Owners of heavy farm, plant and flatbed trailers need a trailer jack that is welded to the trailer's nose. It lifts the coupling off the towing vehicle and then carries the nose, sometimes for months. One person works it from beside the trailer, often in gloves and on uneven yards. Winding through the whole gap to the ground takes too long, so the foot must first come down quickly and draw itself up again when released. No part may be loose enough to lose.

The trailer's bracket is made for a 100 mm square body. Wide trailers carry two jacks wound together through a level pipe. The pipe slips over a 25 mm round end and takes a 10 mm bolt, 30 mm in from that end.

The jack lives outdoors in rain and road salt, and is greased about once a year. It sells in the middle of the market, so cost matters, but not above strength.

| Need | Target or limit |
|---|---|
| Yearly volume | 4,000 |
| Load carried, on concrete and on soft ground | 53.4 kN (12,000 lb) |
| Hand force to lift 44.5 kN (10,000 lb) | at most 320 N |
| Crank let go under load | holds, with nothing to set |
| Hard push on the crank, also at the ends of travel | 600 N |
| Travel under load | at least 280 mm |
| Quick travel of the foot | at least 300 mm, in steps of at most 100 mm |
| Force to free the foot | at most 120 N |
| User standing on the foot as it drops | 1,000 N |
| Closed height | at most 770 mm |
| Sideways reach from the centre, stowed | at most 290 mm |
| Foot, in plan | at most 240 x 240 mm |
| Mass | at most 28 kg |

---

**Two travels, because one screw is too long**

The brief asks for 280 mm under load and 300 mm of quick travel. One screw could do all 580 mm. With 162 mm of tube overlap left at full reach and 123 mm above the sliding tube for the drive, that jack would be at least 865 mm high when closed, against a limit of 770 mm. It would also have to be wound the whole way.

So three square tubes nest. The outer one is the 100 mm body. A screw drives the inner tube through 315 mm. A leg drops out of that by 343 mm, in four steps of 85.75 mm. Telescoping sections of 100, 90 and 80 mm, all with 4 mm walls, leave 1 mm of play a side. At full reach they still overlap by 162 and 130 mm.

**A screw that holds by itself**

A ball screw would wind more easily, but it runs back and needs a brake. A 1 1/4-4 Acme thread (31.75 mm, 6.35 mm lead) has a lead angle of 4.05 degrees and holds down to a friction of about 0.07.

At 53.4 kN its 24.9 mm root carries 110 MPa. The ductile iron nut has 60 mm of thread, or 2,690 mm² of flank, so the pressure is 20 MPa.

**Hand force sets the gears**

At a friction of 0.12, lifting 44.5 kN takes 44.5 kN x 14.3 mm x 0.196 = 125 N m at the screw. With equal gears, a tenth lost and a 360 mm crank, the hand would push 385 N. Bevel gears of 14 and 20 teeth bring that to 270 N, and the full travel to 71 turns. A 434 mm crank would also reach 320 N with equal gears, but it sweeps a circle nearly 0.9 m across.

The cross shaft runs through both walls. One end takes the crank and the other the coupling pipe.

**Keeping the load off the gears**

If the screw hung from its bevel gear, 53.4 kN would pass through the gear and shift its mesh. Instead a 20 mm plate is welded into the outer tube below the gears. A tapered roller thrust bearing sits under it, on the 48 mm collar of the screw's head. The gear only turns the screw, through a drive pin that its slot traps.

A 600 N push gives 216 N m at the shaft and 309 N m at the screw. At the end of travel that becomes a thrust of about 64 kN. The nut therefore stops against solid faces: the head's collar when closed, and a pinned collar on the screw's lower end when extended.

**One pin carries the leg**

A loose pin through both walls would load each wall less, but it gets lost and both holes must be lined up by hand. A captive 20 mm plunger enters one side only, so everything near it is sized for that.

- Shear in the plunger is 53.4 kN / 314 mm² = 170 MPa.
- The load acts 10.5 mm from the middle of its support. That is 561 N m, or about 714 MPa in bending, so the plunger is 42CrMo4, bent soft and then hardened.
- The leg's 4 mm wall alone would see 668 MPa of bearing pressure. A 5 mm strip behind the holes brings it to 297 MPa.
- The tilt raises the force on the inner tube's wall to 63 kN. With a 6 mm guide plate behind it, that is 315 MPa, in steel that yields at 355 MPa.

**Freeing, dropping and returning the leg**

The plunger's shank slants at 45 degrees and rides on the end of its housing, which is cut as a helix. A quarter turn of the handle draws the tip out of the leg and parks it in a notch, so the user has a foot free to tread the leg down. Turned back, the plunger snaps into the next hole. The middle three holes run 8 mm further up, to give it time in a rising leg.

Two long springs beside the screw pull the leg up. At 0.28 N/mm each they give about 100 N closed, against a leg of about 76 N, and about 295 N at full drop. A screw in a slot of the leg ends the drop. Lugs on the foot end the return.

**A crank that folds but stays on**

The crank hangs on a slack bolt and leans on the outer tube. The user swings it up 40 degrees and pushes it on by 35 mm. The shaft's end then enters the arm's bore and the crank can no longer fold. The bolt tilts into T-slots in the yoke and carries the torque.

**Making 4,000 a year**

This volume pays for jigs and simple dies, but not for special sections.

- Tubes are sawn, drilled or milled, welded and powder coated. Holes that must line up are cut after welding.
- The foot, band, housing and yoke are laser-cut and bent, so the holes cut in their blanks stay clear of the bends.
- The cap is drawn from 1.2 mm sheet, with round corners.
- The nut is sand-cast, with draft and fillets, then machined. The gears are forged with draft, bored and hardened.
- The screw's thread is rolled on 28 mm bar. Its head is turned separately and welded on.
- The shaft bushings are pressed and sintered, then turned.

The thrust bearing, plate bush, pins, screws, circlips and grease nipples are bought. Cap screws, nipples and the stop screw's lock washer sit on bare steel in salt, so they are stainless.

**Order of assembly**

1. Weld and coat the tubes. Fit the plunger with its spring, cupped washer and split pin.
2. Hook the springs to the leg's anchor, slide the leg into the inner tube and fit the stop screw.
3. Run the screw into the nut and pin its collar. Hang the springs on the nut, lower it into the inner tube and pin it.
4. Add the bearing and lower the outer tube over it. Fit the thrust washer, drive pin and bevel gear from above.
5. Fit the bushings, pass the shaft through pinion and spacer, and pin it.
6. Grease, close the cap and bolt on the crank. Pack the warning label with the jack.

**Check against the brief**

- Load, 53.4 kN: met by calculation on even ground, firm or soft, with the bearing's static rating to be confirmed. On soft ground the load spreads over the whole foot, at 1.26 MPa on a 69 mm overhang. That would put about 500 MPa in a 6 mm plate, which begins to dish near 38 kN. The plate is therefore 8 mm thick, for 0.7 kg more: 500 MPa x (6 / 8)² = 281 MPa, in steel that yields at 355 MPa. On uneven ground it is missed: on one edge of its flat, the plate would see 53.4 kN x 37.5 mm / 2,091 mm³ = 958 MPa. The foot needs ribs or a swivel, to be worked out.
- Hand force: not shown yet, though 270 N by calculation when well greased. At a friction of 0.15 a 336 mm crank would take about 335 N, so this one has 360 mm: 335 N x 336 / 360 = 313 N. That is only 2% under the limit on a guessed friction, so the force must be measured with year-old grease.
- Holding with the crank let go: met, as the thread needs a friction of only about 0.07 and has about 0.12 when greased.
- 600 N push: the shaft sees up to 391 MPa at its bolt hole and the screw's journal 221 MPa of shear at its pin hole, both in steel that yields at about 750 MPa in tension. The pinion's teeth see roughly 560 MPa; to be tested.
- Travel under load: met, 315 mm.
- Quick travel: met, 343 mm in steps of 85.75 mm.
- Self-return: met with the handle parked. If the plunger rides on the leg, its drag uses up the springs' margin and the leg may stop about 23 mm short. Of that, 11 mm come from the 8 mm foot, which makes the leg 6.3 N heavier than a 6 mm one would, against the two springs' 0.56 N/mm. This stays open: the springs need about 13 N more when closed, without making the plunger harder to free. A leg that flies up from a slipped foot may skip a hole. It can also strike a shin, so a weatherproof label on the outer tube, above the handle, tells the user, as is usual on spring-return jacks, to let the leg up slowly under a boot and keep shins clear. It comes in the box and is stuck on after the jack is welded to the trailer, as the heat could scorch it.
- Freeing force: missed. The plunger's spring gives 119 N at its stop, and one at the top of its tolerance passes 120 N. While the stretched return springs press the leg on the plunger, I estimate up to 275 N, still to be tested. Treading on the foot relieves it. With the tip at the leg's face the spring pushes only about 100 N, so 275 - 100 = 175 N is drag, and the plunger may stop half in and drop its load. Treading relieves this too, and a hand can push the plunger home: the spring still gives 73 N there, which leaves 175 - 73 = 102 N. A mark must show that it is home, and the handle needs an arm long enough to free it within 120 N; both have to be worked out and tested.
- 1,000 N on the foot: not shown. Standing still, it puts at most about 150 MPa of bending in the stop screw's tip, with the leg's play taken up. A user riding the foot down brings up to 1,000 N x 0.343 m = 343 J, of which the springs take about 68 J. The stop needs a buffer or a stouter screw, sized for that blow and tested.
- Closed height: met, 697 mm.
- Stowed reach: met, 261 mm at the crank and at most 214 mm at the plunger, with its handle parked.
- Foot: met, 196 x 219 mm.
- Mass: missed, at about 32 kg, to be weighed. The tubes alone are 17 kg. Walls of 3 mm would save about 4 kg, but would bring the inner wall's bearing pressure to 350 MPa, just short of its yield. Would the buyer accept about 32 kg?
- Coupling and weld face: met, with a 100 mm square body and a 24.85 mm shaft end, drilled 10.2 mm at 30 mm in.
- Salt and rain: to be tested. The cap sheds rain, but nothing is sealed.
- Cost: not costed; a costing at 4,000 a year must come before release.
- Loose parts: met, as a lock nut keeps the crank on and a split pin the plunger.
- Use in gloves: to be tried.

The model that follows still lacks the longer handle, the plunger's mark, the warning label and the changes to foot, stop and return springs. I won't release it until all are in and the open tests are passed; the mass is for the buyer to settle.

design.py (build123d, millimetres) builds the pieces and their assembly, and ends with product, the parts list, where each made piece names the folder of its shop programs. Its other words: bodies: what moves as one, the first standing still; joins: how the copies of a body hold; joints: a tree, each at 0 in the pose drawn; after: joints that move first; holds_by: the pair that keeps a setting, or hand, or load; stops: copies that meet at the end of a range; couples: gears, screws, belts and cables; followers: pushed along until they touch; springs: their two ends; order: each copy with the way it comes from, and how far; show: about six seconds of the product at work; carries: the load of its use; yearly: how many are made in a year; spec: the ratings, loads, sizes and flows of such a product; turn: leaves its place by turning. Part 1 of 2:

FILE: design.py
"""Weld-on sidewind trailer jack, 53.4 kN (12,000 lb), with a spring-return drop leg."""
from math import acos, atan, atan2, cos, degrees, hypot, pi, radians, sin, tan

from build123d import *


# Tubes: size, wall, corner radius. Heights are above the ground, with the jack closed.
# They are telescoping tube, held to 0.3 in size, with the seam planed flush inside and out. Weld beads are left off
OUTER, OUTER_WALL, TUBE_R = 100, 4, 8
INNER, INNER_WALL = 90, 4
LEG, LEG_WALL = 80, 4
OUTER_Z, OUTER_TOP, INNER_Z = 97, 694, 19
SEAM_W, SEAM_DEEP = 10, 0.1  # the planed seam, down the outer tube's front
LEG_L, DROP_STEP, DROP_HOLES = 484, 85.75, 5
STRIP_W, STRIP_T, STRIP_L, PLUG = 40, 5, 412, 12  # thickens the leg at its holes; plug-welded between them
DROP, LIFT = DROP_STEP * (DROP_HOLES - 1), 315  # travel of leg and screw

# Foot, stop lugs, band. At the rated load the foot needs even ground, firm or soft
FOOT_W, FOOT_T, FOOT_FLAT, FOOT_R, LIP_L, LIP_ANGLE, LIP_CORNER = 196, 8, 155, 14, 25, 25, 17
FOOT_HOLE, FOOT_HOLE_X = 10, 75
LUG_T, LUG_L, LUG_X = 5, 70, 41
BAND_T, BAND_H, BAND_Z, BAND_END = 4, 26, 30, 35

# Cap
CAP_T, CAP_H, CAP_R, CAP_TOP = 1.2, 18, 3, 697.3
CAP_PLAY, CAP_CORNER = 0.4, 6.5  # it passes over a coated tube at its largest and squarest
CAP_W = OUTER + 2 * (CAP_PLAY + CAP_T)
CAP_SCREW, CAP_SCREW_L, CAP_SCREW_HOLE, CAP_SCREW_Y, CAP_SCREW_Z = 4, 6, 5, 24, 687  # two a side
NIPPLE, NIPPLE_THREAD, NIPPLES = 6, 5.5, [(-28, 637), (0, 582)]  # DIN 71412 M6; y and z on the left wall

# Cross shaft and bushings
BORE, PLAY, SHAFT_L, SHAFT_Z, SHAFT_HOLE, SHAFT_END, END_CHAMFER = 25, 0.15, 298, 654, 10.2, 30, 1
LEAD_IN = 3  # on the crank's end of the shaft, to find the socket
BOLT_X = SHAFT_L / 2 - SHAFT_END
BUSH_SEAT, BUSH_GRIP, BUSH_AF, BUSH_FLANGE = 30, 0.06, 36, 6
BUSH_L, BUSH_NOSE, GROOVE_AT = 8, 29.9, 4.4
CLIP_BORE, CLIP_SLOT, CLIP_T, CLIP_D = 28.6, 1.6, 1.5, 35.6  # DIN 471 for 30, inside the wall
SPACER_D, SPACER_WALL, PINION_PLAY, SPACER_PLAY = 30, 2, 0.2, 0.6

# Bevel gears with stub teeth; depths are measured from the crossing of the axes
MODULE, PINION_TEETH, GEAR_TEETH, PRESSURE_ANGLE = 4, 14, 20, 25
FACE, ADDENDUM, DEDENDUM, BACKLASH, DRAFT = 13, 3.4, 4.6, 0.8, 5
GEAR_BACK, GEAR_HUB_D, GEAR_HUB_END, HUB_FILLET = 38, 54, 44, 3
PINION_BACK, PINION_HUB_END, PINION_PIN_X = OUTER / 2 - BUSH_L - PINION_PLAY, 14, 22
PIN, DRIVE_HOLE, DRIVE_PIN_L, PINION_PIN_L = 8, 8.2, 40, 32
PORT, PORT_SCREW_L = 8, 8  # in the back wall: a 6 mm punch drives the pinion's pin out through it
SLOT_L, SLOT_W, SLOT_DEEP, SLOT_R, SLOT_FLOOR_R = 44, 8.4, 10.5, 3.5, 0.5

# Lead screw, thrust stack and nut
SCREW_D, LEAD, CREST_PLAY, SCREW_BAR = 31.75, 6.35, 0.1, 28  # 1 1/4-4 centralizing Acme, class 2C of ASME B1.5, rolled on bar of its pitch diameter
JOURNAL, SCREW_TOP, RUN_OUT, STACK_PLAY = 22, 630, 8, 1.2
HEAD_T, HEAD_SOCKET, HEAD_SOCKET_DEEP = 10, 28.1, 2.5  # the head is welded on the screw, not upset from it
COLLAR_D, COLLAR_L, COLLAR_TAPER, COLLAR_TAPER_L = 38, 32, 1.2, 6  # screwed on the lower end, it ends the lift
STOP_PIN, STOP_PIN_L, STOP_PIN_Z, CASTLE_W, CASTLE_DEEP = 6, 35, 8, 7, 14  # the slot takes the pin wherever the thread starts
WASHER_D, WASHER_T, PLATE_T, PLATE_HOLE, PLATE_GAP = 48, 4, 20, 25, 1  # the hole seats an ISO 3547 bush
BEARING_D, BEARING_BORE, BEARING_H = 48, 22.5, 15  # T88
NUT_W, NUT_FLANGE, NUT_SPIGOT, NUT_SPIGOT_L, NUT_HUB_D, NUT_NOSE_D, NUT_R, NUT_DRAFT = 88, 10, 80, 26, 50, 44, 3, 2
NUT_GAP, NUT_THREAD, CUP_D, RECESS_D, GREASE_HOLE, GREASE_L, GREASE_ANGLE = 2, 60, 52, 40, 8, 39, 45
RELIEF_D, RELIEF_L = 34, 10  # under the nut's recess: closed, it holds the last 1.5 pitches of the rolled thread, where that fades
NUT_PIN, NUT_PIN_L, NUT_PIN_DOWN, NUT_PIN_HOLE = 6, 18, 9, 6.5  # to free the nut they are punched on into its cup
GEAR_Z = SHAFT_Z - GEAR_HUB_END
DRIVE_PIN_Z = GEAR_Z + STACK_PLAY + PIN / 2
PLATE_Z = GEAR_Z - WASHER_T - PLATE_T
SHOULDER_Z = PLATE_Z - BEARING_H - HEAD_T
NUT_Z = PLATE_Z - NUT_GAP
CUP_DEEP = NUT_Z - SHOULDER_Z
NUT_L = CUP_DEEP + RUN_OUT + RELIEF_L + NUT_THREAD
INNER_TOP = NUT_Z - NUT_FLANGE
SCREW_Z = NUT_Z - NUT_L - LIFT - COLLAR_L
SCREW_L, THREAD_L = SHOULDER_Z + HEAD_SOCKET_DEEP - SCREW_Z, SHOULDER_Z - RUN_OUT - SCREW_Z

# Plunger: a straight pin, a slanted shank that rides on the housing's end, and a handle
PLUNGER_D, PLUNGER_HOLE, LEG_HOLE, PLUNGER_Z = 20, 20.5, 21.5, 50
LEG_HOLES = [PLUNGER_Z - FOOT_T + n * DROP_STEP for n in range(DROP_HOLES)]
HOLE_LONGER = 8  # the middle holes run on upward, so that the plunger has time to enter a rising leg
PLUNGER_TIP, SHANK_ANGLE, HANDLE_X, HANDLE_DOWN, PLUNGER_R = 29.5, 45, 188, 27, 24
STROKE, TIP_CHAMFER, COTTER, COTTER_L, SEAT_X = 16, 0.5, 5, 28, 57.5
COTTER_SHANK, COTTER_EYE, COTTER_BEND = 4.6, 9.2, 3  # ISO 1234 split pin, a slip fit in its hole
COTTER_ACCESS = 10  # in the back wall: the cotter goes in through it, and its legs are spread from below
COTTER_X = SEAT_X - COTTER_SHANK + COTTER / 2  # the spring holds the washer on the cotter, and that on the side of its hole
HOUSING_W, HOUSING_T, HOUSING_R, HOUSING_DOWN, EAVE, ROOF_ANGLE = 58, 4, 10, 25, 14, 30
RIDGE_L, STEP_L, NOTCH_R, NOTCH_DEEP = 83, 105, PLUNGER_D / 2, 0.8
CAM_LEAD, CAM_START = 78, 5  # the cam's rise in a whole turn, and its start from the ridge: one steady helix, and so a little full at the eaves
RIDGE = EAVE + (HOUSING_W / 2 - HOUSING_T) * tan(radians(ROOF_ANGLE))
CEILING = RIDGE - HOUSING_R * (1 / cos(radians(ROOF_ANGLE)) - 1)  # locked, the shank rests against its end
KNEE_X = INNER / 2 + RIDGE_L - (CEILING - PLUNGER_D / 2 / cos(radians(SHANK_ANGLE))) / tan(radians(SHANK_ANGLE))
GUIDE_T, GUIDE_X, GUIDE_DOWN, GUIDE_GAP = 6, 99, 22, 0.2
SEAT_D, SEAT_T, SEAT_BORE = 35, 3, 32  # the cupped washer under the plunger spring
FULL_PULL = 18  # the cup's rim meets the outer guide plate while the tip is still in the inner one
LATCH_D, LATCH_WIRE, LATCH_COILS, LATCH_FREE = 28, 2.2, 5.5, 67.5  # 100 N at the leg's face: it drives the plunger home under the return springs' pull
LATCH_L = GUIDE_X - SEAT_X - SEAT_T
SEAT_L = SEAT_T + LATCH_L - FULL_PULL

# Return springs, in two corners of the leg beside the screw, and leg stop
RETURN_D, RETURN_WIRE, RETURN_COILS, RETURN_FREE, RETURN_XY = 23, 2.3, 113, 301, 23.5
RIB_T, RIB_W, RIB_L, RIB_WEB, RIB_R, RIB_DRAFT = 8, 59, 53, 38, 2, 1  # a T under the nut
EYE, EYE_UP, HOOK_RISE = 5, 7, 0.6  # the upper hooks hang in two eyes of the T, and arch over their edges
ANCHOR, ANCHOR_Z, ANCHOR_NECK, ANCHOR_GROOVE, KNURL_L, KNURL_GRIP = 8, 25, 5, 3.15, 5, 0.04  # the lower hooks lie in two grooves of this pin
EYE_Z = INNER_TOP - NUT_SPIGOT_L - RIB_L + EYE_UP
RETURN_Z = ANCHOR_Z - ANCHOR_NECK / 2 - RETURN_WIRE
RETURN_L = EYE_Z - EYE / 2 + HOOK_RISE + RETURN_WIRE - RETURN_Z
STOP_SCREW, STOP_SCREW_L, STOP_SLOT, STOP_Z = 8, 16, 12, BAND_Z + BAND_H / 2  # tapped through band and tube
LOCK_D, LOCK_BORE, LOCK_T = 14.8, 8.1, 2  # DIN 127 B8

# Crank, measured from the pivot bolt along its first straight
YOKE_T, YOKE_W, YOKE_GAP, YOKE_R, YOKE_BASE, YOKE_TIP, YOKE_CORNER = 5, 44, 28.5, 5, 53, 13, 6
YOKE_SLOT, YOKE_CROSS, ENGAGE = 11, 20, 35
BOLT, BOLT_L, BOLT_THREAD, BOLT_SLACK = 10, 65, 26, 6  # its plain shank lies in the shaft; the slack lets it tilt into the cross slots
SOCKET, SOCKET_DEEP = 25.25, 16  # drilled through the yoke into the arm, for the shaft's end
ARM_D, ARM_WALL, ARM_R, ARM_FIRST, THROW, ARM_LAST = 32, 3.5, 64, 199, 360, 201  # round in its bends
GRIP_D, GRIP_WALL, GRIP_L, GRIP_PAST, BEAD_AT, BEAD_R, BEAD_DEEP = 40, 3, 100, 2, 56, 2, 2.2
GROOVE_R, GROOVE_DEEP = 6, 1.9
ARM_END = ARM_FIRST + ARM_LAST
GRIP_X = ARM_END + GRIP_PAST - GRIP_L
ELBOW = (ARM_FIRST + ARM_R, THROW - ARM_R)  # folded down, this bend leans on the outer tube
FOLD = degrees(acos((OUTER / 2 + ARM_D / 2 + ARM_R - BOLT_X) / hypot(*ELBOW)) - atan2(ELBOW[1], ELBOW[0]))
FOLD_OVER = 136.5  # folded up, the arm lies on the cap

UP = (Align.CENTER, Align.CENTER, Align.MIN)
DOWN = (Align.CENTER, Align.CENTER, Align.MAX)


def drill(d, at, along, depth):
    """Cuts a round hole from a point on the part that is being built."""
    with Locations(Plane(at, z_dir=along)):
        Cylinder(d / 2, depth, align=UP, mode=Mode.SUBTRACT)


def square_tube(size, wall, length):
    with BuildPart() as tube:
        with BuildSketch():
            RectangleRounded(size, size, TUBE_R)
            offset(amount=-wall, mode=Mode.SUBTRACT)
        extrude(amount=length)
    return tube.part


def ring(outside, bore, length):
    with BuildPart() as part:
        Cylinder(outside / 2, length, align=UP)
        Hole(bore / 2)
    return part.part


def make_outer_tube():
    with BuildPart() as tube:
        add(square_tube(OUTER, OUTER_WALL, OUTER_TOP - OUTER_Z))
        drill(BUSH_SEAT, (-OUTER / 2, 0, SHAFT_Z - OUTER_Z), (1, 0, 0), OUTER)
        for y in (-CAP_SCREW_Y, CAP_SCREW_Y):
            drill(CAP_SCREW, (-OUTER / 2, y, CAP_SCREW_Z - OUTER_Z), (1, 0, 0), OUTER)
        for y, z in NIPPLES:
            drill(NIPPLE, (-OUTER / 2, y, z - OUTER_Z), (1, 0, 0), OUTER_WALL)
        drill(PORT, (-PINION_PIN_X, OUTER / 2, SHAFT_Z - OUTER_Z), (0, -1, 0), OUTER_WALL)
        with Locations((0, -OUTER / 2, 0)):
            Box(SEAM_W, 2 * SEAM_DEEP, OUTER_TOP - OUTER_Z, align=UP, mode=Mode.SUBTRACT)
    return tube.part


def make_inner_tube():
    with BuildPart() as tube:
        add(square_tube(INNER, INNER_WALL, INNER_TOP - INNER_Z))
        drill(PLUNGER_HOLE, (-INNER / 2, 0, PLUNGER_Z - INNER_Z), (1, 0, 0), INNER_WALL)
        drill(STOP_SCREW, (0, INNER / 2, STOP_Z - INNER_Z), (0, -1, 0), INNER_WALL)
        drill(NUT_PIN_HOLE, (0, INNER / 2, INNER_TOP - NUT_PIN_DOWN - INNER_Z), (0, -1, 0), INNER)
    return tube.part


def plunger_holes(x, depth):
    """Cuts the row of holes in the leg or strip that is being built. The load bears on their lower ends."""
    for z in (LEG_HOLES[0], LEG_HOLES[-1]):
        drill(LEG_HOLE, (x, 0, z), (1, 0, 0), depth)
    with BuildSketch(Plane.YZ.offset(x)) as slots:
        with Locations([(0, z + HOLE_LONGER / 2) for z in LEG_HOLES[1:-1]]):
            SlotCenterToCenter(HOLE_LONGER, LEG_HOLE, rotation=90)
    extrude(slots.sketch, depth, mode=Mode.SUBTRACT)


def make_drop_leg():
    with BuildPart() as leg:
        add(square_tube(LEG, LEG_WALL, LEG_L))
        plunger_holes(-LEG / 2, LEG_WALL)
        for z in LEG_HOLES[1:]:
            drill(PLUG, (-LEG / 2, 0, z - DROP_STEP / 2), (1, 0, 0), LEG_WALL)
        drill(ANCHOR, (RETURN_XY, LEG / 2, ANCHOR_Z - FOOT_T), (0, -1, 0), LEG)
        with BuildSketch(Plane.XZ.offset(-LEG / 2)):  # the slot's upper end meets the stop screw at the last hole
            with Locations((0, STOP_Z - FOOT_T + (DROP + STOP_SCREW) / 2 - STOP_SLOT / 2)):
                SlotCenterToCenter(DROP, STOP_SLOT, rotation=90)
        extrude(amount=LEG_WALL, mode=Mode.SUBTRACT)
    return leg.part


def make_lock_strip():
    with BuildPart() as strip:
        Box(STRIP_T, STRIP_W, STRIP_L, align=UP)
        plunger_holes(-STRIP_T / 2, STRIP_T)
    return strip.part


def make_foot():
    with BuildPart() as foot:
        with BuildSketch(Plane.YZ):
            with BuildLine():
                flat = Line((0, 0), (FOOT_FLAT / 2, 0))
                bend = JernArc(flat @ 1, flat % 1, FOOT_R + FOOT_T, LIP_ANGLE)
                PolarLine(bend @ 1, LIP_L, LIP_ANGLE)
                offset(amount=FOOT_T, side=Side.LEFT, kind=Kind.INTERSECTION)
            make_face()
        extrude(amount=FOOT_W / 2, both=True)
        chamfer(foot.faces().sort_by(Axis.Y)[-1].edges().sort_by(SortBy.LENGTH)[:2], LIP_CORNER)
        mirror(about=Plane.XZ)
        with GridLocations(2 * FOOT_HOLE_X, 0, 2, 1):
            Hole(FOOT_HOLE / 2)
        with Locations((RETURN_XY, RETURN_XY), (RETURN_XY, -RETURN_XY)):  # the leg drains here, and a wire guides each spring's hook into its groove
            Hole(FOOT_HOLE / 2)
    return foot.part


def make_stop_lug():
    with BuildPart() as lug:
        Box(INNER_Z - FOOT_T, LUG_L, LUG_T, align=(Align.MIN, Align.CENTER, Align.MIN))
    return lug.part


def make_band():
    with BuildPart() as band:
        with BuildSketch():
            RectangleRounded(INNER + 2 * BAND_T, INNER + 2 * BAND_T, TUBE_R + BAND_T)
            RectangleRounded(INNER, INNER, TUBE_R, mode=Mode.SUBTRACT)
            split(bisect_by=Plane.YZ.offset(-BAND_END))
        extrude(amount=BAND_H)
        drill(STOP_SCREW, (0, INNER / 2, STOP_Z - BAND_Z), (0, 1, 0), BAND_T)
    return band.part


def housing_line():
    """The inside of the plunger housing, about the plunger's axis: two walls and a pitched roof."""
    half = HOUSING_W / 2 - HOUSING_T
    with BuildLine() as line:
        FilletPolyline((-half, -HOUSING_DOWN), (-half, EAVE), (0, RIDGE), (half, EAVE), (half, -HOUSING_DOWN), radius=HOUSING_R)
    return line.wire()


def cam_length(point):
    """The housing's length at a point of its inside. The slanted shank meets a point further from the axis further out."""
    turn = abs(degrees(atan2(point.X, point.Y))) - CAM_START
    return RIDGE_L + max(0, CAM_LEAD * turn / 360 + (point.length - CEILING) / tan(radians(SHANK_ANGLE)))


def make_plunger_housing():
    """Stands on its welded end; the free end is the cam, with a notch and a step on each wall."""
    wall, eave, roof, ridge = housing_line().order_edges()[:4]
    crest = cam_length(wall @ 1)
    with BuildPart() as housing:
        with BuildSketch():
            with BuildLine():
                add(housing_line())
                offset(amount=HOUSING_T, side=Side.LEFT)
            make_face()
        extrude(amount=crest)
        for edge, end in ((eave, 1), (roof, 1), (ridge, 0.5)):
            for t in (end * n / 4 for n in range(5)):
                with BuildSketch(Plane(edge @ t + (0, 0, cam_length(edge @ t)), x_dir=(0, 0, 1), z_dir=edge % t)):
                    Rectangle(STEP_L - RIDGE_L, 3 * HOUSING_T, align=(Align.MIN, Align.CENTER))
            loft(mode=Mode.SUBTRACT)
        with BuildSketch(Plane.YZ.offset(-HOUSING_W / 2)):
            with Locations((-HOUSING_DOWN, crest)):
                Rectangle(HOUSING_DOWN - NOTCH_R / 2, STEP_L - crest, align=Align.MIN)
        extrude(amount=HOUSING_T)
        drill(2 * NOTCH_R, (-HOUSING_W / 2, 0, crest + NOTCH_R - NOTCH_DEEP), (1, 0, 0), HOUSING_T)
        split(bisect_by=Plane.YZ, keep=Keep.BOTTOM)
        mirror(about=Plane.YZ)
        drill(COTTER_ACCESS, (-HOUSING_W / 2, 0, COTTER_X - INNER / 2), (1, 0, 0), HOUSING_T)
    return housing.part


def make_guide_plate():
    with BuildPart() as plate:
        with BuildSketch():
            with BuildLine():
                add(line := housing_line())
                Line(line @ 0, line @ 1)
            make_face()
            offset(amount=-GUIDE_GAP)
            split(bisect_by=Plane.XZ.offset(GUIDE_DOWN), keep=Keep.BOTTOM)
            Circle(PLUNGER_HOLE / 2, mode=Mode.SUBTRACT)
        extrude(amount=GUIDE_T)
    return plate.part


def plunger_line():
    """The tip is at the origin and the hook toward -x."""
    knee, handle = PLUNGER_TIP - KNEE_X, PLUNGER_TIP - HANDLE_X
    rise = (knee - handle) * tan(radians(SHANK_ANGLE))
    with BuildLine(Plane.XZ) as line:
        FilletPolyline((0, 0), (knee, 0), (handle, rise), (handle, -HANDLE_DOWN), radius=PLUNGER_R)
    return line.wire()


def make_plunger():
    with BuildPart() as plunger:
        with BuildSketch(Plane.YZ):
            Circle(PLUNGER_D / 2)
        sweep(path=plunger_line())
        chamfer([face.edge() for face in plunger.faces().filter_by(GeomType.PLANE)], TIP_CHAMFER)
        drill(COTTER, (PLUNGER_TIP - COTTER_X, -PLUNGER_D / 2, 0), (0, 1, 0), PLUNGER_D)  # level, where the load bends it least
    return plunger.part


def make_plunger_washer():
    """A cup that seats the spring; its rim is the plunger's stop."""
    with BuildPart() as washer:
        add(ring(SEAT_D, PLUNGER_HOLE, SEAT_L))
        drill(SEAT_BORE, (0, 0, SEAT_T), (0, 0, 1), SEAT_L)
    return washer.part


def make_plunger_spring():
    return ring(LATCH_D, LATCH_D - 2 * LATCH_WIRE, LATCH_L)


def make_return_spring():
    # Its coils are drawn as a tube and its hooks as closed rings
    r = (RETURN_D - RETURN_WIRE) / 2
    with BuildPart() as spring:
        with Locations((0, 0, 2 * r)):
            add(ring(RETURN_D, RETURN_D - 2 * RETURN_WIRE, RETURN_L - 4 * r))
        with Locations((0, 0, RETURN_D / 2), Location((0, 0, RETURN_L - RETURN_D / 2), (180, 0, 0))):
            Torus(r, RETURN_WIRE / 2, rotation=(90, 0, 0))
            with Locations((0, 0, r)):
                Box(RETURN_WIRE, 2 * r, RETURN_WIRE / 2)
    return spring.part


def make_lower_anchor():
    """Lies along z, about its middle. One end is knurled, and grips in the leg's wall."""
    with BuildPart() as anchor:
        Cylinder(ANCHOR / 2, LEG)
        with Locations((0, 0, LEG / 2)):
            Cylinder((ANCHOR + KNURL_GRIP) / 2, KNURL_L, align=DOWN)
        chamfer([anchor.edges().sort_by(Axis.Z)[end] for end in (0, -1)], TIP_CHAMFER)
        with Locations([(0, 0, z - ANCHOR_GROOVE / 2) for z in (-RETURN_XY, RETURN_XY)]):
            add(ring(2 * ANCHOR, ANCHOR_NECK, ANCHOR_GROOVE), mode=Mode.SUBTRACT)
    return anchor.part


def make_thrust_plate():
    """A mandrel holds it square in the outer tube while it is welded, against the left and front walls."""
    with BuildPart() as plate:
        with BuildSketch():
            size = OUTER - 2 * OUTER_WALL - PLATE_GAP
            with Locations((-PLATE_GAP / 2, -PLATE_GAP / 2)):
                RectangleRounded(size, size, 2 * TUBE_R)
            Circle(PLATE_HOLE / 2, mode=Mode.SUBTRACT)
        extrude(amount=PLATE_T)
    return plate.part


def make_thrust_washer():
    return ring(WASHER_D, BEARING_BORE, WASHER_T)

def make_screw_head():
    """Its collar backs the thrust bearing, and the nut closes against its underside."""
    with BuildPart() as head:
        Cylinder(BEARING_D / 2, HEAD_T, align=UP)
        Cylinder((JOURNAL - PLAY) / 2, SCREW_TOP - SHOULDER_Z, align=UP)
        chamfer(head.edges().sort_by(Axis.Z)[-1], END_CHAMFER)
        drill(HEAD_SOCKET, (0, 0, 0), (0, 0, 1), HEAD_SOCKET_DEEP)
        drill(DRIVE_HOLE, (-JOURNAL / 2, 0, DRIVE_PIN_Z - SHOULDER_Z), (1, 0, 0), JOURNAL)
    return head.part


def make_lead_screw():
    """The thread locks itself."""
    with BuildPart() as screw:
        Cylinder(SCREW_D / 2, THREAD_L, align=UP)
        Cylinder(SCREW_BAR / 2, SCREW_L, align=UP)
        drill(STOP_PIN, (-SCREW_D / 2, 0, STOP_PIN_Z), (1, 0, 0), SCREW_D)
    return screw.part

def make_stop_collar():
    """Slotted like a castle nut, and tapered so that a swaying spring slides off it."""
    with BuildPart() as collar:
        with BuildSketch(Plane.XZ):
            r, end = COLLAR_D / 2, COLLAR_D / 2 - COLLAR_TAPER
            Polygon((SCREW_D / 2, 0), (end, 0), (r, COLLAR_TAPER_L), (r, COLLAR_L - COLLAR_TAPER_L), (end, COLLAR_L), (SCREW_D / 2, COLLAR_L), align=None)
        revolve()
        Box(COLLAR_D, CASTLE_W, CASTLE_DEEP, align=UP, mode=Mode.SUBTRACT)
    return collar.part


def nut_hub(stock=0):
    """The nut's hub and the springs' rib stay as cast, with their draft and fillets."""
    with BuildPart() as hub:
        root = Plane.XY.offset(-NUT_FLANGE - NUT_SPIGOT_L)
        with BuildSketch(root) as outline:
            Circle(NUT_HUB_D / 2)
            Rectangle(RETURN_XY, RIB_WEB, align=(Align.MIN, Align.CENTER))
            with Locations((RETURN_XY, 0)):
                SlotOverall(RIB_W, RIB_T, rotation=90)
            fillet(outline.vertices().filter_by(lambda corner: corner.X < RETURN_XY and abs(abs(corner.Y) - RIB_WEB / 2) < 0.1), RIB_R)
        extrude(amount=-RIB_L, taper=RIB_DRAFT)
        with BuildSketch(root.offset(-RIB_L)):
            Circle(NUT_NOSE_D / 2)
        extrude(amount=NUT_FLANGE + NUT_SPIGOT_L + RIB_L - NUT_L - stock, taper=NUT_DRAFT)
        with Locations(root):
            Cylinder(NUT_W / 2, NUT_SPIGOT_L, align=UP)
        fillet([edge for face in hub.faces().filter_by(Plane.XY) for edge in face.inner_wires().edges()], RIB_R)
        Cylinder(NUT_SPIGOT / 2, 3 * NUT_L, mode=Mode.INTERSECT)
    return hub.part


def make_lift_nut():
    """Its top is at z = 0. The square flange lies on the inner tube's end, and the spigot centres it.
    With the jack closed, the slanted hole leads from the lower nipple to the cup round the bearing, and on under the screw's head to the thread."""
    with BuildPart() as nut:
        with BuildSketch():
            RectangleRounded(NUT_W, NUT_W, TUBE_R)
        extrude(amount=-NUT_FLANGE, taper=NUT_DRAFT)
        add(nut_hub())
        CounterBoreHole(SCREW_D / 2, CUP_D / 2, CUP_DEEP)
        Hole(RECESS_D / 2, CUP_DEEP + RUN_OUT)
        Hole(RELIEF_D / 2, NUT_L - NUT_THREAD)
        drill(GREASE_HOLE, (-NUT_W / 2, 0, 0), Vector(1, 0, 0).rotate(Axis.Y, GREASE_ANGLE), GREASE_L)
        drill(NUT_PIN, (0, NUT_SPIGOT / 2, -NUT_FLANGE - NUT_PIN_DOWN), (0, -1, 0), NUT_SPIGOT)
        for y in (-RETURN_XY, RETURN_XY):
            drill(EYE, (RETURN_XY + RIB_T / 2, y, EYE_Z - NUT_Z), (-1, 0, 0), RIB_T)
    return nut.part


def bevel_forging(teeth, mate, back, hub):
    """A straight bevel gear below its cone's apex. hub(toe root) gives the outline from the back round to the toe."""
    cone, reach = atan(teeth / mate), MODULE * hypot(teeth, mate) / 2
    toe, pressure = 1 - FACE / reach, radians(PRESSURE_ANGLE)
    along, across = Vector(sin(cone), 0, -cos(cone)), Vector(cos(cone), 0, sin(cone))
    pitch_r = reach * tan(cone)

    def on_cone(height, share=1):
        point = (along * reach + across * height) * share
        return point.X, point.Z

    def flank(height):
        """A point of the involute; under the base circle the gap goes on narrowing, for draft."""
        r, base = pitch_r + height, pitch_r * cos(pressure)
        roll = acos(min(1, base / r))
        angle = (pi * MODULE + BACKLASH) / 4 / pitch_r + tan(roll) - roll - tan(pressure) + pressure - 0.3 * max(0, base / r - 1)
        return Vector(r * cos(angle) - pitch_r, r * sin(angle))

    with BuildPart() as gap:
        for share in (toe - 0.01, 1.35):
            with BuildSketch(Plane(along * reach * share, x_dir=across, z_dir=along)):
                with BuildLine():
                    side = ThreePointArc([flank(h) * share for h in (-DEDENDUM, 0, ADDENDUM + 1)])
                    other = mirror(side, Plane.XZ).edge()
                    Line(side @ 0, other @ 0)
                    Line(side @ 1, other @ 1)
                make_face()
        loft(ruled=True)
    tip_r, tip_z = on_cone(ADDENDUM)
    root = on_cone(-DEDENDUM - 1, toe)
    with BuildPart() as gear:
        with BuildSketch(Plane.XZ):
            rim = (tip_r + (back + tip_z) * tan(radians(DRAFT)), -back)
            Polygon(root, on_cone(ADDENDUM, toe), (tip_r, tip_z), rim, *hub(*root), align=None)
        revolve()
        with PolarLocations(0, teeth):
            add(gap.part, mode=Mode.SUBTRACT)
    return gear.part


def gear_forging(stock=0):
    end = GEAR_HUB_END + stock
    end_r = GEAR_HUB_D / 2 - (end - GEAR_BACK) * tan(radians(DRAFT))
    gear = bevel_forging(GEAR_TEETH, PINION_TEETH, GEAR_BACK, lambda r, z: [(GEAR_HUB_D / 2, -GEAR_BACK), (end_r, -end), (0, -end), (0, z)])
    return gear.fillet(HUB_FILLET, gear.edges().filter_by(GeomType.CIRCLE).group_by(Axis.Z)[1].sort_by(SortBy.RADIUS)[:1])


def pinion_forging(stock=0):
    end = PINION_HUB_END - stock
    return bevel_forging(PINION_TEETH, GEAR_TEETH, PINION_BACK + stock, lambda r, z: [(0, -PINION_BACK - stock), (0, -end), (r + (z + end) * tan(radians(DRAFT)), -end)])


def make_bevel_gear():
    with BuildPart() as gear:
        add(gear_forging())
        with BuildSketch(Plane.XY.offset(-GEAR_HUB_END)):  # traps the drive pin
            RectangleRounded(SLOT_L, SLOT_W, SLOT_R)
        extrude(amount=SLOT_DEEP, mode=Mode.SUBTRACT)
        fillet(gear.edges(Select.LAST).group_by(Axis.Z)[-1], SLOT_FLOOR_R)
        Hole(JOURNAL / 2)
    return gear.part


def make_pinion():
    with BuildPart() as pinion:
        add(pinion_forging())
        Hole(BORE / 2)
        drill(PIN, (-BORE, 0, -PINION_PIN_X), (1, 0, 0), 2 * BORE)
    return pinion.part


def make_cross_shaft():
    """Lies along x, about its middle. The free end's hole takes the coupling pipe to a second jack."""
    with BuildPart() as shaft:
        Cylinder((BORE - PLAY) / 2, SHAFT_L, rotation=(0, 90, 0))
        chamfer(shaft.edges().sort_by(Axis.X)[0], END_CHAMFER)
        chamfer(shaft.edges().sort_by(Axis.X)[-1], LEAD_IN)
        for x in (-BOLT_X, BOLT_X):
            drill(SHAFT_HOLE, (x, -BORE / 2, 0), (0, 1, 0), BORE)
        drill(PIN, (-PINION_PIN_X, 0, -BORE / 2), (0, 0, 1), BORE)
    return shaft.part


def make_spacer():
    return ring(SPACER_D, SPACER_D - 2 * SPACER_WALL, PINION_HUB_END + OUTER / 2 - BUSH_L - SPACER_PLAY)


def make_bushing():
    with BuildPart() as bushing:
        with BuildSketch():
            RegularPolygon(BUSH_AF / 2, 8, major_radius=False, rotation=22.5)
        extrude(amount=BUSH_FLANGE)
        Cylinder((BUSH_SEAT + BUSH_GRIP) / 2, GROOVE_AT, align=DOWN)
        Cylinder(CLIP_BORE / 2, BUSH_L, align=DOWN)
        with Locations((0, 0, -BUSH_L)):
            Cylinder(BUSH_NOSE / 2, BUSH_L - GROOVE_AT - CLIP_SLOT, align=UP)
        Hole(BORE / 2)
    return bushing.part


def cap_form(grow, height):
    """The room inside the cap, grown outward; the cap's top lies at z = 0."""
    with BuildPart() as form:
        with BuildSketch(Plane.XY.offset(grow - CAP_T)):
            size = CAP_W - 2 * (CAP_T - grow)
            RectangleRounded(size, size, CAP_CORNER + grow)
        extrude(amount=CAP_T - grow - height)
        fillet(form.edges().group_by(Axis.Z)[-1], CAP_R + grow)
    return form.part


def make_cap():
    with BuildPart() as cap:
        add(cap_form(CAP_T, CAP_H))
        add(cap_form(0, CAP_H), mode=Mode.SUBTRACT)
        for y in (-CAP_SCREW_Y, CAP_SCREW_Y):
            drill(CAP_SCREW_HOLE, (-CAP_W / 2, y, CAP_SCREW_Z - CAP_TOP), (1, 0, 0), CAP_W)
    return cap.part


def make_yoke():
    """The pivot bolt lies on the y axis, at the outer end of the slots."""
    with BuildPart() as yoke:
        with BuildSketch():
            RectangleRounded(2 * YOKE_BASE, YOKE_GAP + 2 * YOKE_T, YOKE_R + YOKE_T)
            offset(amount=-YOKE_T, mode=Mode.SUBTRACT)
        extrude(amount=YOKE_W / 2, both=True)
        with BuildSketch(Plane.XZ):
            with BuildLine():
                tip = ThreePointArc((-YOKE_CORNER, YOKE_W / 2), (-YOKE_TIP, 0), (-YOKE_CORNER, -YOKE_W / 2))
                Polyline(tip @ 1, (YOKE_BASE, -YOKE_W / 2), (YOKE_BASE, YOKE_W / 2), tip @ 0)
            make_face()
            SlotCenterPoint((ENGAGE / 2, 0), (0, 0), YOKE_SLOT, mode=Mode.SUBTRACT)
            with Locations((ENGAGE, 0)):
                SlotOverall(YOKE_CROSS, YOKE_SLOT, rotation=90, mode=Mode.SUBTRACT)
        extrude(amount=YOKE_GAP, both=True, mode=Mode.INTERSECT)
        drill(SOCKET, (YOKE_BASE, 0, 0), (-1, 0, 0), YOKE_T + YOKE_R)
    return yoke.part


def bent_arm():
    with BuildPart() as arm:
        with BuildLine(Plane.XZ):
            FilletPolyline((YOKE_BASE, 0), (ARM_FIRST, 0), (ARM_FIRST, -THROW), (ARM_END, -THROW), radius=ARM_R)
        with BuildSketch(Plane.YZ.offset(YOKE_BASE)):
            Circle(ARM_D / 2)
            Circle(ARM_D / 2 - ARM_WALL, mode=Mode.SUBTRACT)
        sweep()
        drill(SOCKET, (YOKE_BASE, 0, 0), (1, 0, 0), SOCKET_DEEP)
    return arm.part


def make_crank_arm():
    """A groove is rolled into it before the grip goes on, deeper than the grip's bead."""
    groove = ARM_D / 2 - GROOVE_DEEP + GROOVE_R
    with BuildPart() as bulge:
        Torus(groove, GROOVE_R + ARM_WALL)
        Cylinder((ARM_D - ARM_WALL) / 2, ARM_D, mode=Mode.INTERSECT)
    with BuildPart() as arm:
        add(bent_arm())
        with Locations(Plane((GRIP_X + BEAD_AT, 0, -THROW), z_dir=(1, 0, 0))):
            add(bulge.part)
            Torus(groove, GROOVE_R, mode=Mode.SUBTRACT)
    return arm.part


def make_grip():
    """A sleeve that spins on the arm; its bead is rolled in after fitting."""
    with BuildPart() as grip:
        with BuildSketch(Plane.XZ) as wall:
            bead = (GRIP_D / 2 - BEAD_DEEP + BEAD_R, BEAD_AT)
            with Locations(bead):
                Circle(BEAD_R + GRIP_WALL)
            split(bisect_by=Plane.YZ.offset(GRIP_D / 2), keep=Keep.BOTTOM)
            with Locations((GRIP_D / 2, 0)):
                Rectangle(GRIP_WALL, GRIP_L, align=(Align.MAX, Align.MIN))
            with Locations(bead):
                Circle(BEAD_R, mode=Mode.SUBTRACT)
            fillet(wall.vertices().sort_by_distance((*bead, 0))[:2], GRIP_WALL)
        revolve()
    return grip.part


# Bought parts
def make_pin(d, length, hollow=True):
    """A spring pin or a solid dowel, standing on z = 0."""
    with BuildPart() as pin:
        Cylinder(d / 2, length, align=UP)
        chamfer(pin.edges().filter_by(GeomType.CIRCLE), d / 10)
        if hollow:
            Hole(0.3 * d)
    return pin.part


def make_split_pin():
    """Half-round wire, folded to an eye. It lies along z, about the plunger's axis, with its legs spread."""
    eye = (COTTER_EYE - COTTER_SHANK) / 2
    with BuildPart() as pin:
        with BuildLine(Plane.XZ):
            shank = Line((0, -PLUNGER_D / 2), (0, PLUNGER_D / 2))
            neck = JernArc(shank @ 1, shank % 1, eye / (2**0.5 - 1), -45)
            JernArc(neck @ 1, neck % 1, eye, 135)
            bend = JernArc(shank @ 0, -(shank % 0), COTTER_BEND, 90)
            PolarLine(bend @ 1, COTTER_L - PLUNGER_D - bend.length, 0)
        with BuildSketch():
            Circle(COTTER_SHANK / 2)
            split(bisect_by=Plane.YZ)
        sweep()
        mirror(about=Plane.YZ)
    return pin.part


def make_hex_bolt(d, length, flats, head):
    with BuildPart() as bolt:
        with BuildSketch():
            RegularPolygon(flats / 2, 6, major_radius=False)
        extrude(amount=head)
        Cylinder(d / 2, length, align=DOWN)
        chamfer(bolt.edges().sort_by(Axis.Z)[0], 0.6)
    return bolt.part


def make_lock_nut():
    with BuildPart() as nut:
        with BuildSketch():
            RegularPolygon(8, 6, major_radius=False)
        extrude(amount=8.4)
        Cylinder(7.5, 11.4, align=UP)
        fillet(nut.edges().sort_by(Axis.Z)[-1], 1.2)
        Hole(BOLT / 2)
    return nut.part


def make_cap_screw():
    with BuildPart() as screw:
        with BuildSketch(Plane.XZ):
            with BuildLine():
                dome = ThreePointArc((3.8, 0.35), (2.8, 1.5), (1.5, 2.2))
                Polyline(dome @ 1, (0, 2.2), (0, 0), (3.8, 0), dome @ 0)
            make_face()
        revolve()
        Cylinder(CAP_SCREW / 2, CAP_SCREW_L, align=DOWN)
        with BuildSketch(Plane.XY.offset(0.9)):
            RegularPolygon(1.25, 6, major_radius=False)
        extrude(amount=2, mode=Mode.SUBTRACT)
    return screw.part


def make_grease_nipple():
    with BuildPart() as nipple:
        with BuildSketch():
            RegularPolygon(3.5, 6, major_radius=False)
        extrude(amount=2.5)
        Cylinder(NIPPLE / 2, NIPPLE_THREAD, align=DOWN)
        Cylinder(2, 4, align=UP)
        with Locations((0, 0, 5.8)):
            Sphere(3.25, arc_size1=-45, arc_size2=45)
        Hole(0.9)
    return nipple.part


def make_circlip():
    with BuildPart() as clip:
        add(ring(CLIP_D, CLIP_BORE, CLIP_T))
        Box(CLIP_D, 3, CLIP_T, align=(Align.MAX, Align.CENTER, Align.MIN), mode=Mode.SUBTRACT)
    return clip.part


def make_bearing_race():
    return ring(BEARING_D, BEARING_BORE, BEARING_H / 2)


if __name__ == "__main__":
    TO_X, TO_LEFT, TO_FRONT, TO_BACK = Rot(0, 90, 0), Rot(0, -90, 0), Rot(90, 0, 0), Rot(-90, 0, 0)
    SIDES = (Rot(), Rot(0, 0, 180))
    latch = Location(Plane((0, 0, PLUNGER_Z), x_dir=(0, -1, 0), z_dir=(-1, 0, 0)))  # z runs out along the plunger
    screw = Rot(0, 0, 45)  # the drive pin goes in from a corner of the tube
    shaft = Pos(0, 0, SHAFT_Z)
    crank = shaft * Pos(BOLT_X, 0, 0) * Rot(0, FOLD, 0)
    lug, guide, bushing = make_stop_lug(), make_guide_plate(), make_bushing()
    spring, cap_screw, nipple, race = make_return_spring(), make_cap_screw(), make_grease_nipple(), make_bearing_race()
    nut_pin, clip = make_pin(NUT_PIN, NUT_PIN_L), make_circlip()
    cheek = YOKE_GAP / 2 + YOKE_T
    assembly = Compound(children=[
        Pos(0, 0, 0) * make_foot(),  # Foot-1
        Pos(0, 0, FOOT_T) * make_drop_leg(),  # Drop leg-1
        Pos(LEG_WALL + (STRIP_T - LEG) / 2, 0, FOOT_T) * make_lock_strip(),  # Lock strip-1
        *[side * Pos(-LUG_X, 0, FOOT_T) * TO_LEFT * lug for side in SIDES],  # Stop lug
        Pos(RETURN_XY, 0, ANCHOR_Z) * TO_FRONT * make_lower_anchor(),  # Lower anchor-1
        *[Pos(RETURN_XY, y, RETURN_Z) * spring for y in (RETURN_XY, -RETURN_XY)],  # Return spring
        Pos(0, 0, INNER_Z) * make_inner_tube(),  # Inner tube-1
        Pos(0, 0, BAND_Z) * make_band(),  # Band-1
        Pos(0, INNER / 2 + BAND_T, STOP_Z) * TO_BACK * ring(LOCK_D, LOCK_BORE, LOCK_T),  # Lock washer-1
        Pos(0, INNER / 2 + BAND_T + LOCK_T, STOP_Z) * TO_BACK * make_hex_bolt(STOP_SCREW, STOP_SCREW_L, 13, 5.3),  # Stop screw-1
        latch * Pos(0, 0, INNER / 2) * make_plunger_housing(),  # Plunger housing-1
        *[latch * Pos(0, 0, x) * guide for x in (INNER / 2, GUIDE_X)],  # Guide plate
        Pos(-PLUNGER_TIP, 0, PLUNGER_Z) * make_plunger(),  # Plunger-1
        latch * Pos(0, 0, SEAT_X - COTTER_SHANK / 2) * TO_LEFT * Rot(0, 0, 90) * make_split_pin(),  # Cotter-1
        latch * Pos(0, 0, SEAT_X) * make_plunger_washer(),  # Plunger washer-1
        latch * Pos(0, 0, GUIDE_X - LATCH_L) * make_plunger_spring(),  # Plunger spring-1
        Pos(0, 0, NUT_Z) * make_lift_nut(),  # Lift nut-1
        *[side * Pos(0, INNER / 2, INNER_TOP - NUT_PIN_DOWN) * TO_FRONT * nut_pin for side in SIDES],  # Nut pin
        screw * Pos(0, 0, SCREW_Z) * make_lead_screw(),  # Lead screw-1
        screw * Pos(0, 0, SCREW_Z) * make_stop_collar(),  # Stop collar-1
        screw * Pos(-STOP_PIN_L / 2, 0, SCREW_Z + STOP_PIN_Z) * TO_X * make_pin(STOP_PIN, STOP_PIN_L),  # Stop pin-1
        screw * Pos(0, 0, SHOULDER_Z) * make_screw_head(),  # Screw head-1
        Pos(0, 0, PLATE_Z - BEARING_H) * race,  # Bearing shaft race-1
        Pos(0, 0, PLATE_Z - BEARING_H / 2) * race,  # Bearing housing race-1
        Pos(0, 0, GEAR_Z - WASHER_T) * make_thrust_washer(),  # Thrust washer-1
        screw * Pos(-DRIVE_PIN_L / 2, 0, DRIVE_PIN_Z) * TO_X * make_pin(PIN, DRIVE_PIN_L, hollow=False),  # Drive pin-1
        screw * Pos(0, 0, SHAFT_Z) * make_bevel_gear(),  # Bevel gear-1
        Pos(0, 0, OUTER_Z) * make_outer_tube(),  # Outer tube-1
        Pos(0, 0, PLATE_Z) * make_thrust_plate(),  # Thrust plate-1
        Pos(0, 0, PLATE_Z) * ring(PLATE_HOLE, JOURNAL, PLATE_T),  # Plate bush-1
        Pos(-PINION_PIN_X, OUTER / 2, SHAFT_Z) * TO_BACK * make_hex_bolt(PORT, PORT_SCREW_L, 13, 5.3),  # Port screw-1
        *[side * Pos(OUTER / 2, 0, SHAFT_Z) * TO_X * bushing for side in SIDES],  # Bushing
        *[side * Pos(OUTER / 2 - GROOVE_AT - CLIP_SLOT, 0, SHAFT_Z) * TO_X * clip for side in SIDES],  # Circlip
        *[Pos(-OUTER / 2, y, z) * TO_LEFT * nipple for y, z in NIPPLES],  # Grease nipple
        Pos(0, 0, CAP_TOP) * make_cap(),  # Cap-1

        *[side * Pos(CAP_W / 2, y, CAP_SCREW_Z) * TO_X * cap_screw for side in SIDES for y in (-CAP_SCREW_Y, CAP_SCREW_Y)],  # Cap screw
        shaft * make_cross_shaft(),  # Cross shaft-1
        shaft * TO_X * make_pinion(),  # Pinion-1
        shaft * Pos(-PINION_PIN_X, 0, -PINION_PIN_L / 2) * make_pin(PIN, PINION_PIN_L),  # Pinion pin-1
        shaft * Pos(-PINION_HUB_END, 0, 0) * TO_X * make_spacer(),  # Spacer-1
        crank * Pos(0, cheek + BOLT_SLACK - PLAY, 0) * TO_BACK * make_hex_bolt(BOLT, BOLT_L, 16, 6.4),  # Pivot bolt-1
        crank * Pos(0, -cheek - PLAY, 0) * TO_FRONT * make_lock_nut(),  # Lock nut-1
        crank * make_yoke(),  # Yoke-1
        crank * make_crank_arm(),  # Crank arm-1
        crank * Pos(GRIP_X, 0, -THROW) * TO_X * make_grip(),  # Grip-1
    ])

GREY, ZINC, BLACK = "#c2c2c1 paint", "zinc steel", "blackened steel"

STAINLESS = {"material": "stainless steel 316", "finish": "stainless steel"}  # for the small parts that sit on bare steel, in road salt
S235, S355 = "mild steel S235", "structural steel S355"  # the yoke is of its cold-forming kind, S355MC
ALLOY = "alloy steel 42CrMo4"  # screw, head and shaft are used as sold, at about 30 HRC; the plunger is bent soft and hardened
MADE = {
    "Foot": (S355, GREY), "Drop leg": (S355, GREY), "Lock strip": (S355, GREY), "Stop lug": (S355, GREY), "Inner tube": (S355, GREY), "Band": (S355, GREY),
    "Plunger housing": (S355, GREY), "Guide plate": (S355, GREY), "Outer tube": (S355, GREY), "Thrust plate": (S355, GREY),
    "Cap": ("steel DC01", GREY), "Yoke": (S355, GREY), "Crank arm": (S355, GREY), "Grip": (S235, GREY),
    "Plunger": (ALLOY, ZINC), "Plunger washer": ("free-cutting steel 11SMnPb30", ZINC), "Cross shaft": (ALLOY, ZINC), "Spacer": (S235, BLACK),
    "Plunger spring": ("spring steel", ZINC), "Return spring": ("spring steel", ZINC), "Thrust washer": ("steel C45", BLACK), "Screw head": (ALLOY, BLACK),
    "Lead screw": (ALLOY, BLACK), "Stop collar": ("steel C45", BLACK), "Lift nut": ("ductile iron", BLACK), "Bushing": ("sintered steel", "cast iron"),
    "Bevel gear": ("case-hardening steel 16MnCr5", BLACK), "Pinion": ("case-hardening steel 16MnCr5", BLACK), "Lower anchor": ("free-cutting steel 11SMnPb30", ZINC),
}
BOUGHT = {
    "Plate bush": (f"wrapped steel-backed plain bush ISO 3547 {JOURNAL}x{PLATE_HOLE}x{PLATE_T}", "steel"),
    "Cotter": (f"split pin ISO 1234 {COTTER}x{COTTER_L}", ZINC), "Nut pin": (f"spring pin ISO 8752 {NUT_PIN}x{NUT_PIN_L}", BLACK),
    "Stop pin": (f"spring pin ISO 8752 {STOP_PIN}x{STOP_PIN_L}", BLACK), "Pinion pin": (f"spring pin ISO 8752 {PIN}x{PINION_PIN_L}", BLACK),
    "Drive pin": (f"hardened dowel pin ISO 8734 {PIN}x{DRIVE_PIN_L}", "steel"),
    "Bearing shaft race": ("tapered roller thrust bearing T88", "steel"), "Bearing housing race": ("tapered roller thrust bearing T88", "steel"),
    "Pivot bolt": (f"hexagon bolt ISO 4014 M{BOLT}x{BOLT_L} class 10.9", ZINC),
}
pieces = {name: {"folder": name.lower().replace(" ", "_"), "material": material, "finish": finish} for name, (material, finish) in MADE.items()}
pieces |= {name: {"bought": part, "material": "steel", "finish": finish} for name, (part, finish) in BOUGHT.items()}
pieces |= {
    "Stop screw": {"bought": f"ISO4017 M{STOP_SCREW}x{STOP_SCREW_L}"}, "Port screw": {"bought": f"ISO4017 M{PORT}x{PORT_SCREW_L}"}, "Lock nut": {"bought": f"ISO10511 M{BOLT}"},
    "Circlip": {"bought": f"spring retaining clip DIN 471 {BUSH_SEAT}x{CLIP_T}", "material": "spring steel", "finish": BLACK, "flexible": True},
    "Lock washer": {"bought": f"spring lock washer DIN 127 B{STOP_SCREW} A4", **STAINLESS}, "Grease nipple": {"bought": f"grease nipple DIN 71412 A M{NIPPLE} A4", **STAINLESS},
    "Cap screw": {"bought": f"button head screw ISO 7380 M{CAP_SCREW}x{CAP_SCREW_L} A4 with thread lock patch DIN 267-28", **STAINLESS},
}
pieces["Grip"]["set"] = pieces["Cotter"]["set"] = True
for name, male, d, pitch, start, end in (
    ("Lead screw", True, SCREW_D, LEAD, 0, THREAD_L), ("Lift nut", False, SCREW_D, LEAD, NUT_THREAD - NUT_L, -NUT_L), ("Stop collar", False, SCREW_D, LEAD, 0, COLLAR_L),
    ("Grease nipple", True, NIPPLE, 1, 0, -NIPPLE_THREAD), ("Pivot bolt", True, BOLT, 1.5, BOLT_THREAD - BOLT_L, -BOLT_L), ("Cap screw", True, CAP_SCREW, 0.7, 0, -CAP_SCREW_L),
):
    pieces[name]["threads"] = [{"male": male, "d": d, "pitch": pitch, "from": [0, 0, start], "to": [0, 0, end]}]

X, Y, Z, LEFT, FRONT, BELOW = [1, 0, 0], [0, 1, 0], [0, 0, 1], [-1, 0, 0], [0, -1, 0], [0, 0, -1]
PIVOT = Vector(BOLT_X, 0, SHAFT_Z)
ALONG = Vector(1, 0, 0).rotate(Axis.Y, FOLD)  # the crank's first straight, as folded
RATIO = PINION_TEETH / GEAR_TEETH
WIND = LIFT / LEAD / RATIO * 360
LOAD, FULL_ARM = 53400, 600  # newtons: lifted and supported; the most that an arm puts on the grip


def put(copies, way, travel, **more):
    return {"put": copies.split(", "), "from": way, "travel": travel, **more}


product = {
    "name": "Weld-on sidewind trailer jack, 12,000 lb",
    "yearly": 4000,
    "pieces": pieces,
    "bodies": {
        "leg": ["Foot-1", "Drop leg-1", "Lock strip-1", "Stop lug-1", "Stop lug-2", "Lower anchor-1", "Return spring-1", "Return spring-2"],
        "inner": ["Inner tube-1", "Band-1", "Stop screw-1", "Lock washer-1", "Plunger housing-1", "Guide plate-1", "Guide plate-2", "Plunger spring-1", "Lift nut-1", "Nut pin-1", "Nut pin-2"],
        "plunger": ["Plunger-1", "Cotter-1", "Plunger washer-1"],
        "outer": ["Outer tube-1", "Thrust plate-1", "Plate bush-1", "Port screw-1", "Bearing housing race-1", "Bushing-1", "Bushing-2", "Circlip-1", "Circlip-2", "Grease nipple-1", "Grease nipple-2", "Cap-1", *[f"Cap screw-{n}" for n in (1, 2, 3, 4)]],
        "screw": ["Lead screw-1", "Stop collar-1", "Stop pin-1", "Screw head-1", "Thrust washer-1", "Bearing shaft race-1", "Drive pin-1", "Bevel gear-1"],
        "shaft": ["Cross shaft-1", "Pinion-1", "Pinion pin-1", "Spacer-1"],
        "pivot": ["Pivot bolt-1", "Lock nut-1"],
        "crank": ["Yoke-1", "Crank arm-1"],
        "grip": ["Grip-1"],
    },
    "joins": [
        # MIG welds: the leg on its front and back only, the lugs on their outer sides, the first guide plate to the tube along its lower edge, the strip through the leg's plug holes, the screw's head all round with a 5 mm fillet
        *[[a, b, "weld"] for a, b in [
            ("Lock strip-1", "Drop leg-1"), ("Drop leg-1", "Foot-1"), ("Stop lug-1", "Foot-1"), ("Stop lug-2", "Foot-1"), ("Band-1", "Inner tube-1"), ("Guide plate-1", "Inner tube-1"),
            ("Plunger housing-1", "Inner tube-1"), ("Guide plate-1", "Plunger housing-1"), ("Guide plate-2", "Plunger housing-1"),
            ("Thrust plate-1", "Outer tube-1"), ("Screw head-1", "Lead screw-1"), ("Crank arm-1", "Yoke-1")]],
        # The spring pins are drawn as squeezed into their holes, without their slits
        *[[a, b, "press"] for a, b in [
            ("Lower anchor-1", "Drop leg-1"), ("Plate bush-1", "Thrust plate-1"), ("Stop pin-1", "Lead screw-1"),
            ("Nut pin-1", "Lift nut-1"), ("Nut pin-2", "Lift nut-1"), ("Bushing-1", "Outer tube-1"), ("Bushing-2", "Outer tube-1"), ("Pinion pin-1", "Cross shaft-1"), ("Pinion pin-1", "Pinion-1")]],
        ["Circlip-1", "Bushing-1", "clamp"], ["Circlip-2", "Bushing-2", "clamp"],
    ],
    "joints": [
        # The plunger parks in its notch a little short of the stroke that takes it over the crest; pulled by hand it goes on to its stop
        {"name": "drop", "type": "slide", "on": "leg", "moves": "inner", "at": [0, 0, PLUNGER_Z], "axis": Z, "range": [0, DROP], "after": {"hook.slide": STROKE, "hook.turn": 90}, "holds_by": ["Plunger-1", "Drop leg-1"]},
        {"name": "hook", "type": "turn-slide", "on": "inner", "moves": "plunger", "at": [-GUIDE_X, 0, PLUNGER_Z], "axis": LEFT, "range": {"slide": [0, FULL_PULL], "turn": [-90, 90]}},
        {"name": "lift", "type": "slide", "on": "inner", "moves": "outer", "at": [0, 0, INNER_TOP], "axis": Z, "range": [0, LIFT]},
        {"name": "screw", "type": "hinge", "on": "outer", "moves": "screw", "at": [0, 0, PLATE_Z], "axis": Z},
        {"name": "wind", "type": "hinge", "on": "outer", "moves": "shaft", "at": [0, 0, SHAFT_Z], "axis": LEFT, "range": [0, WIND], "after": {"fold": FOLD, "engage": ENGAGE}},
        {"name": "fold", "type": "hinge", "on": "shaft", "moves": "pivot", "at": PIVOT, "axis": FRONT, "range": [0, FOLD + FOLD_OVER], "holds_by": "hand"},
        # Under torque the crank also turns 14 degrees on the shaft, until the bolt lies in the ends of the cross slots
        {"name": "engage", "type": "slide", "on": "pivot", "moves": "crank", "at": PIVOT, "axis": -ALONG, "range": [0, ENGAGE], "after": {"fold": FOLD}, "holds_by": "hand"},
        {"name": "grip", "type": "hinge", "on": "crank", "moves": "grip", "at": PIVOT + Vector(GRIP_X + BEAD_AT, 0, -THROW).rotate(Axis.Y, FOLD), "axis": ALONG},
    ],
    "stops": [
        {"joint": "drop", "at": 0, "between": ["Inner tube-1", "Stop lug-1"]},
        {"joint": "drop", "at": DROP, "between": ["Stop screw-1", "Drop leg-1"]},
        {"joint": "hook.slide", "at": FULL_PULL, "between": ["Plunger washer-1", "Guide plate-2"]},
        {"joint": "lift", "at": 0, "between": ["Screw head-1", "Lift nut-1"]},
        {"joint": "lift", "at": LIFT, "between": ["Stop collar-1", "Lift nut-1"]},
        {"joint": "fold", "at": 0, "between": ["Crank arm-1", "Outer tube-1"]},
        {"joint": "fold", "at": FOLD + FOLD_OVER, "between": ["Crank arm-1", "Cap-1"]},
    ],
    "couples": [
        {"follows": "screw", "drive": "wind", "ratio": RATIO, "between": ["Bevel gear-1", "Pinion-1"]},
        {"follows": "lift", "drive": "screw", "ratio": LEAD / 360, "between": ["Lift nut-1", "Lead screw-1"]},
    ],
    "followers": [{"joint": "hook.slide", "between": ["Plunger-1", "Plunger housing-1"], "toward": -1}],
    "springs": [
        *[{"copy": f"Return spring-{n}", "from": ["leg", [RETURN_XY, y, RETURN_Z]], "to": ["inner", [RETURN_XY, y, RETURN_Z + RETURN_L]]} for n, y in ((1, RETURN_XY), (2, -RETURN_XY))],
        {"copy": "Plunger spring-1", "from": ["inner", [-GUIDE_X, 0, PLUNGER_Z]], "to": ["plunger", [LATCH_L - GUIDE_X, 0, PLUNGER_Z]]},
    ],
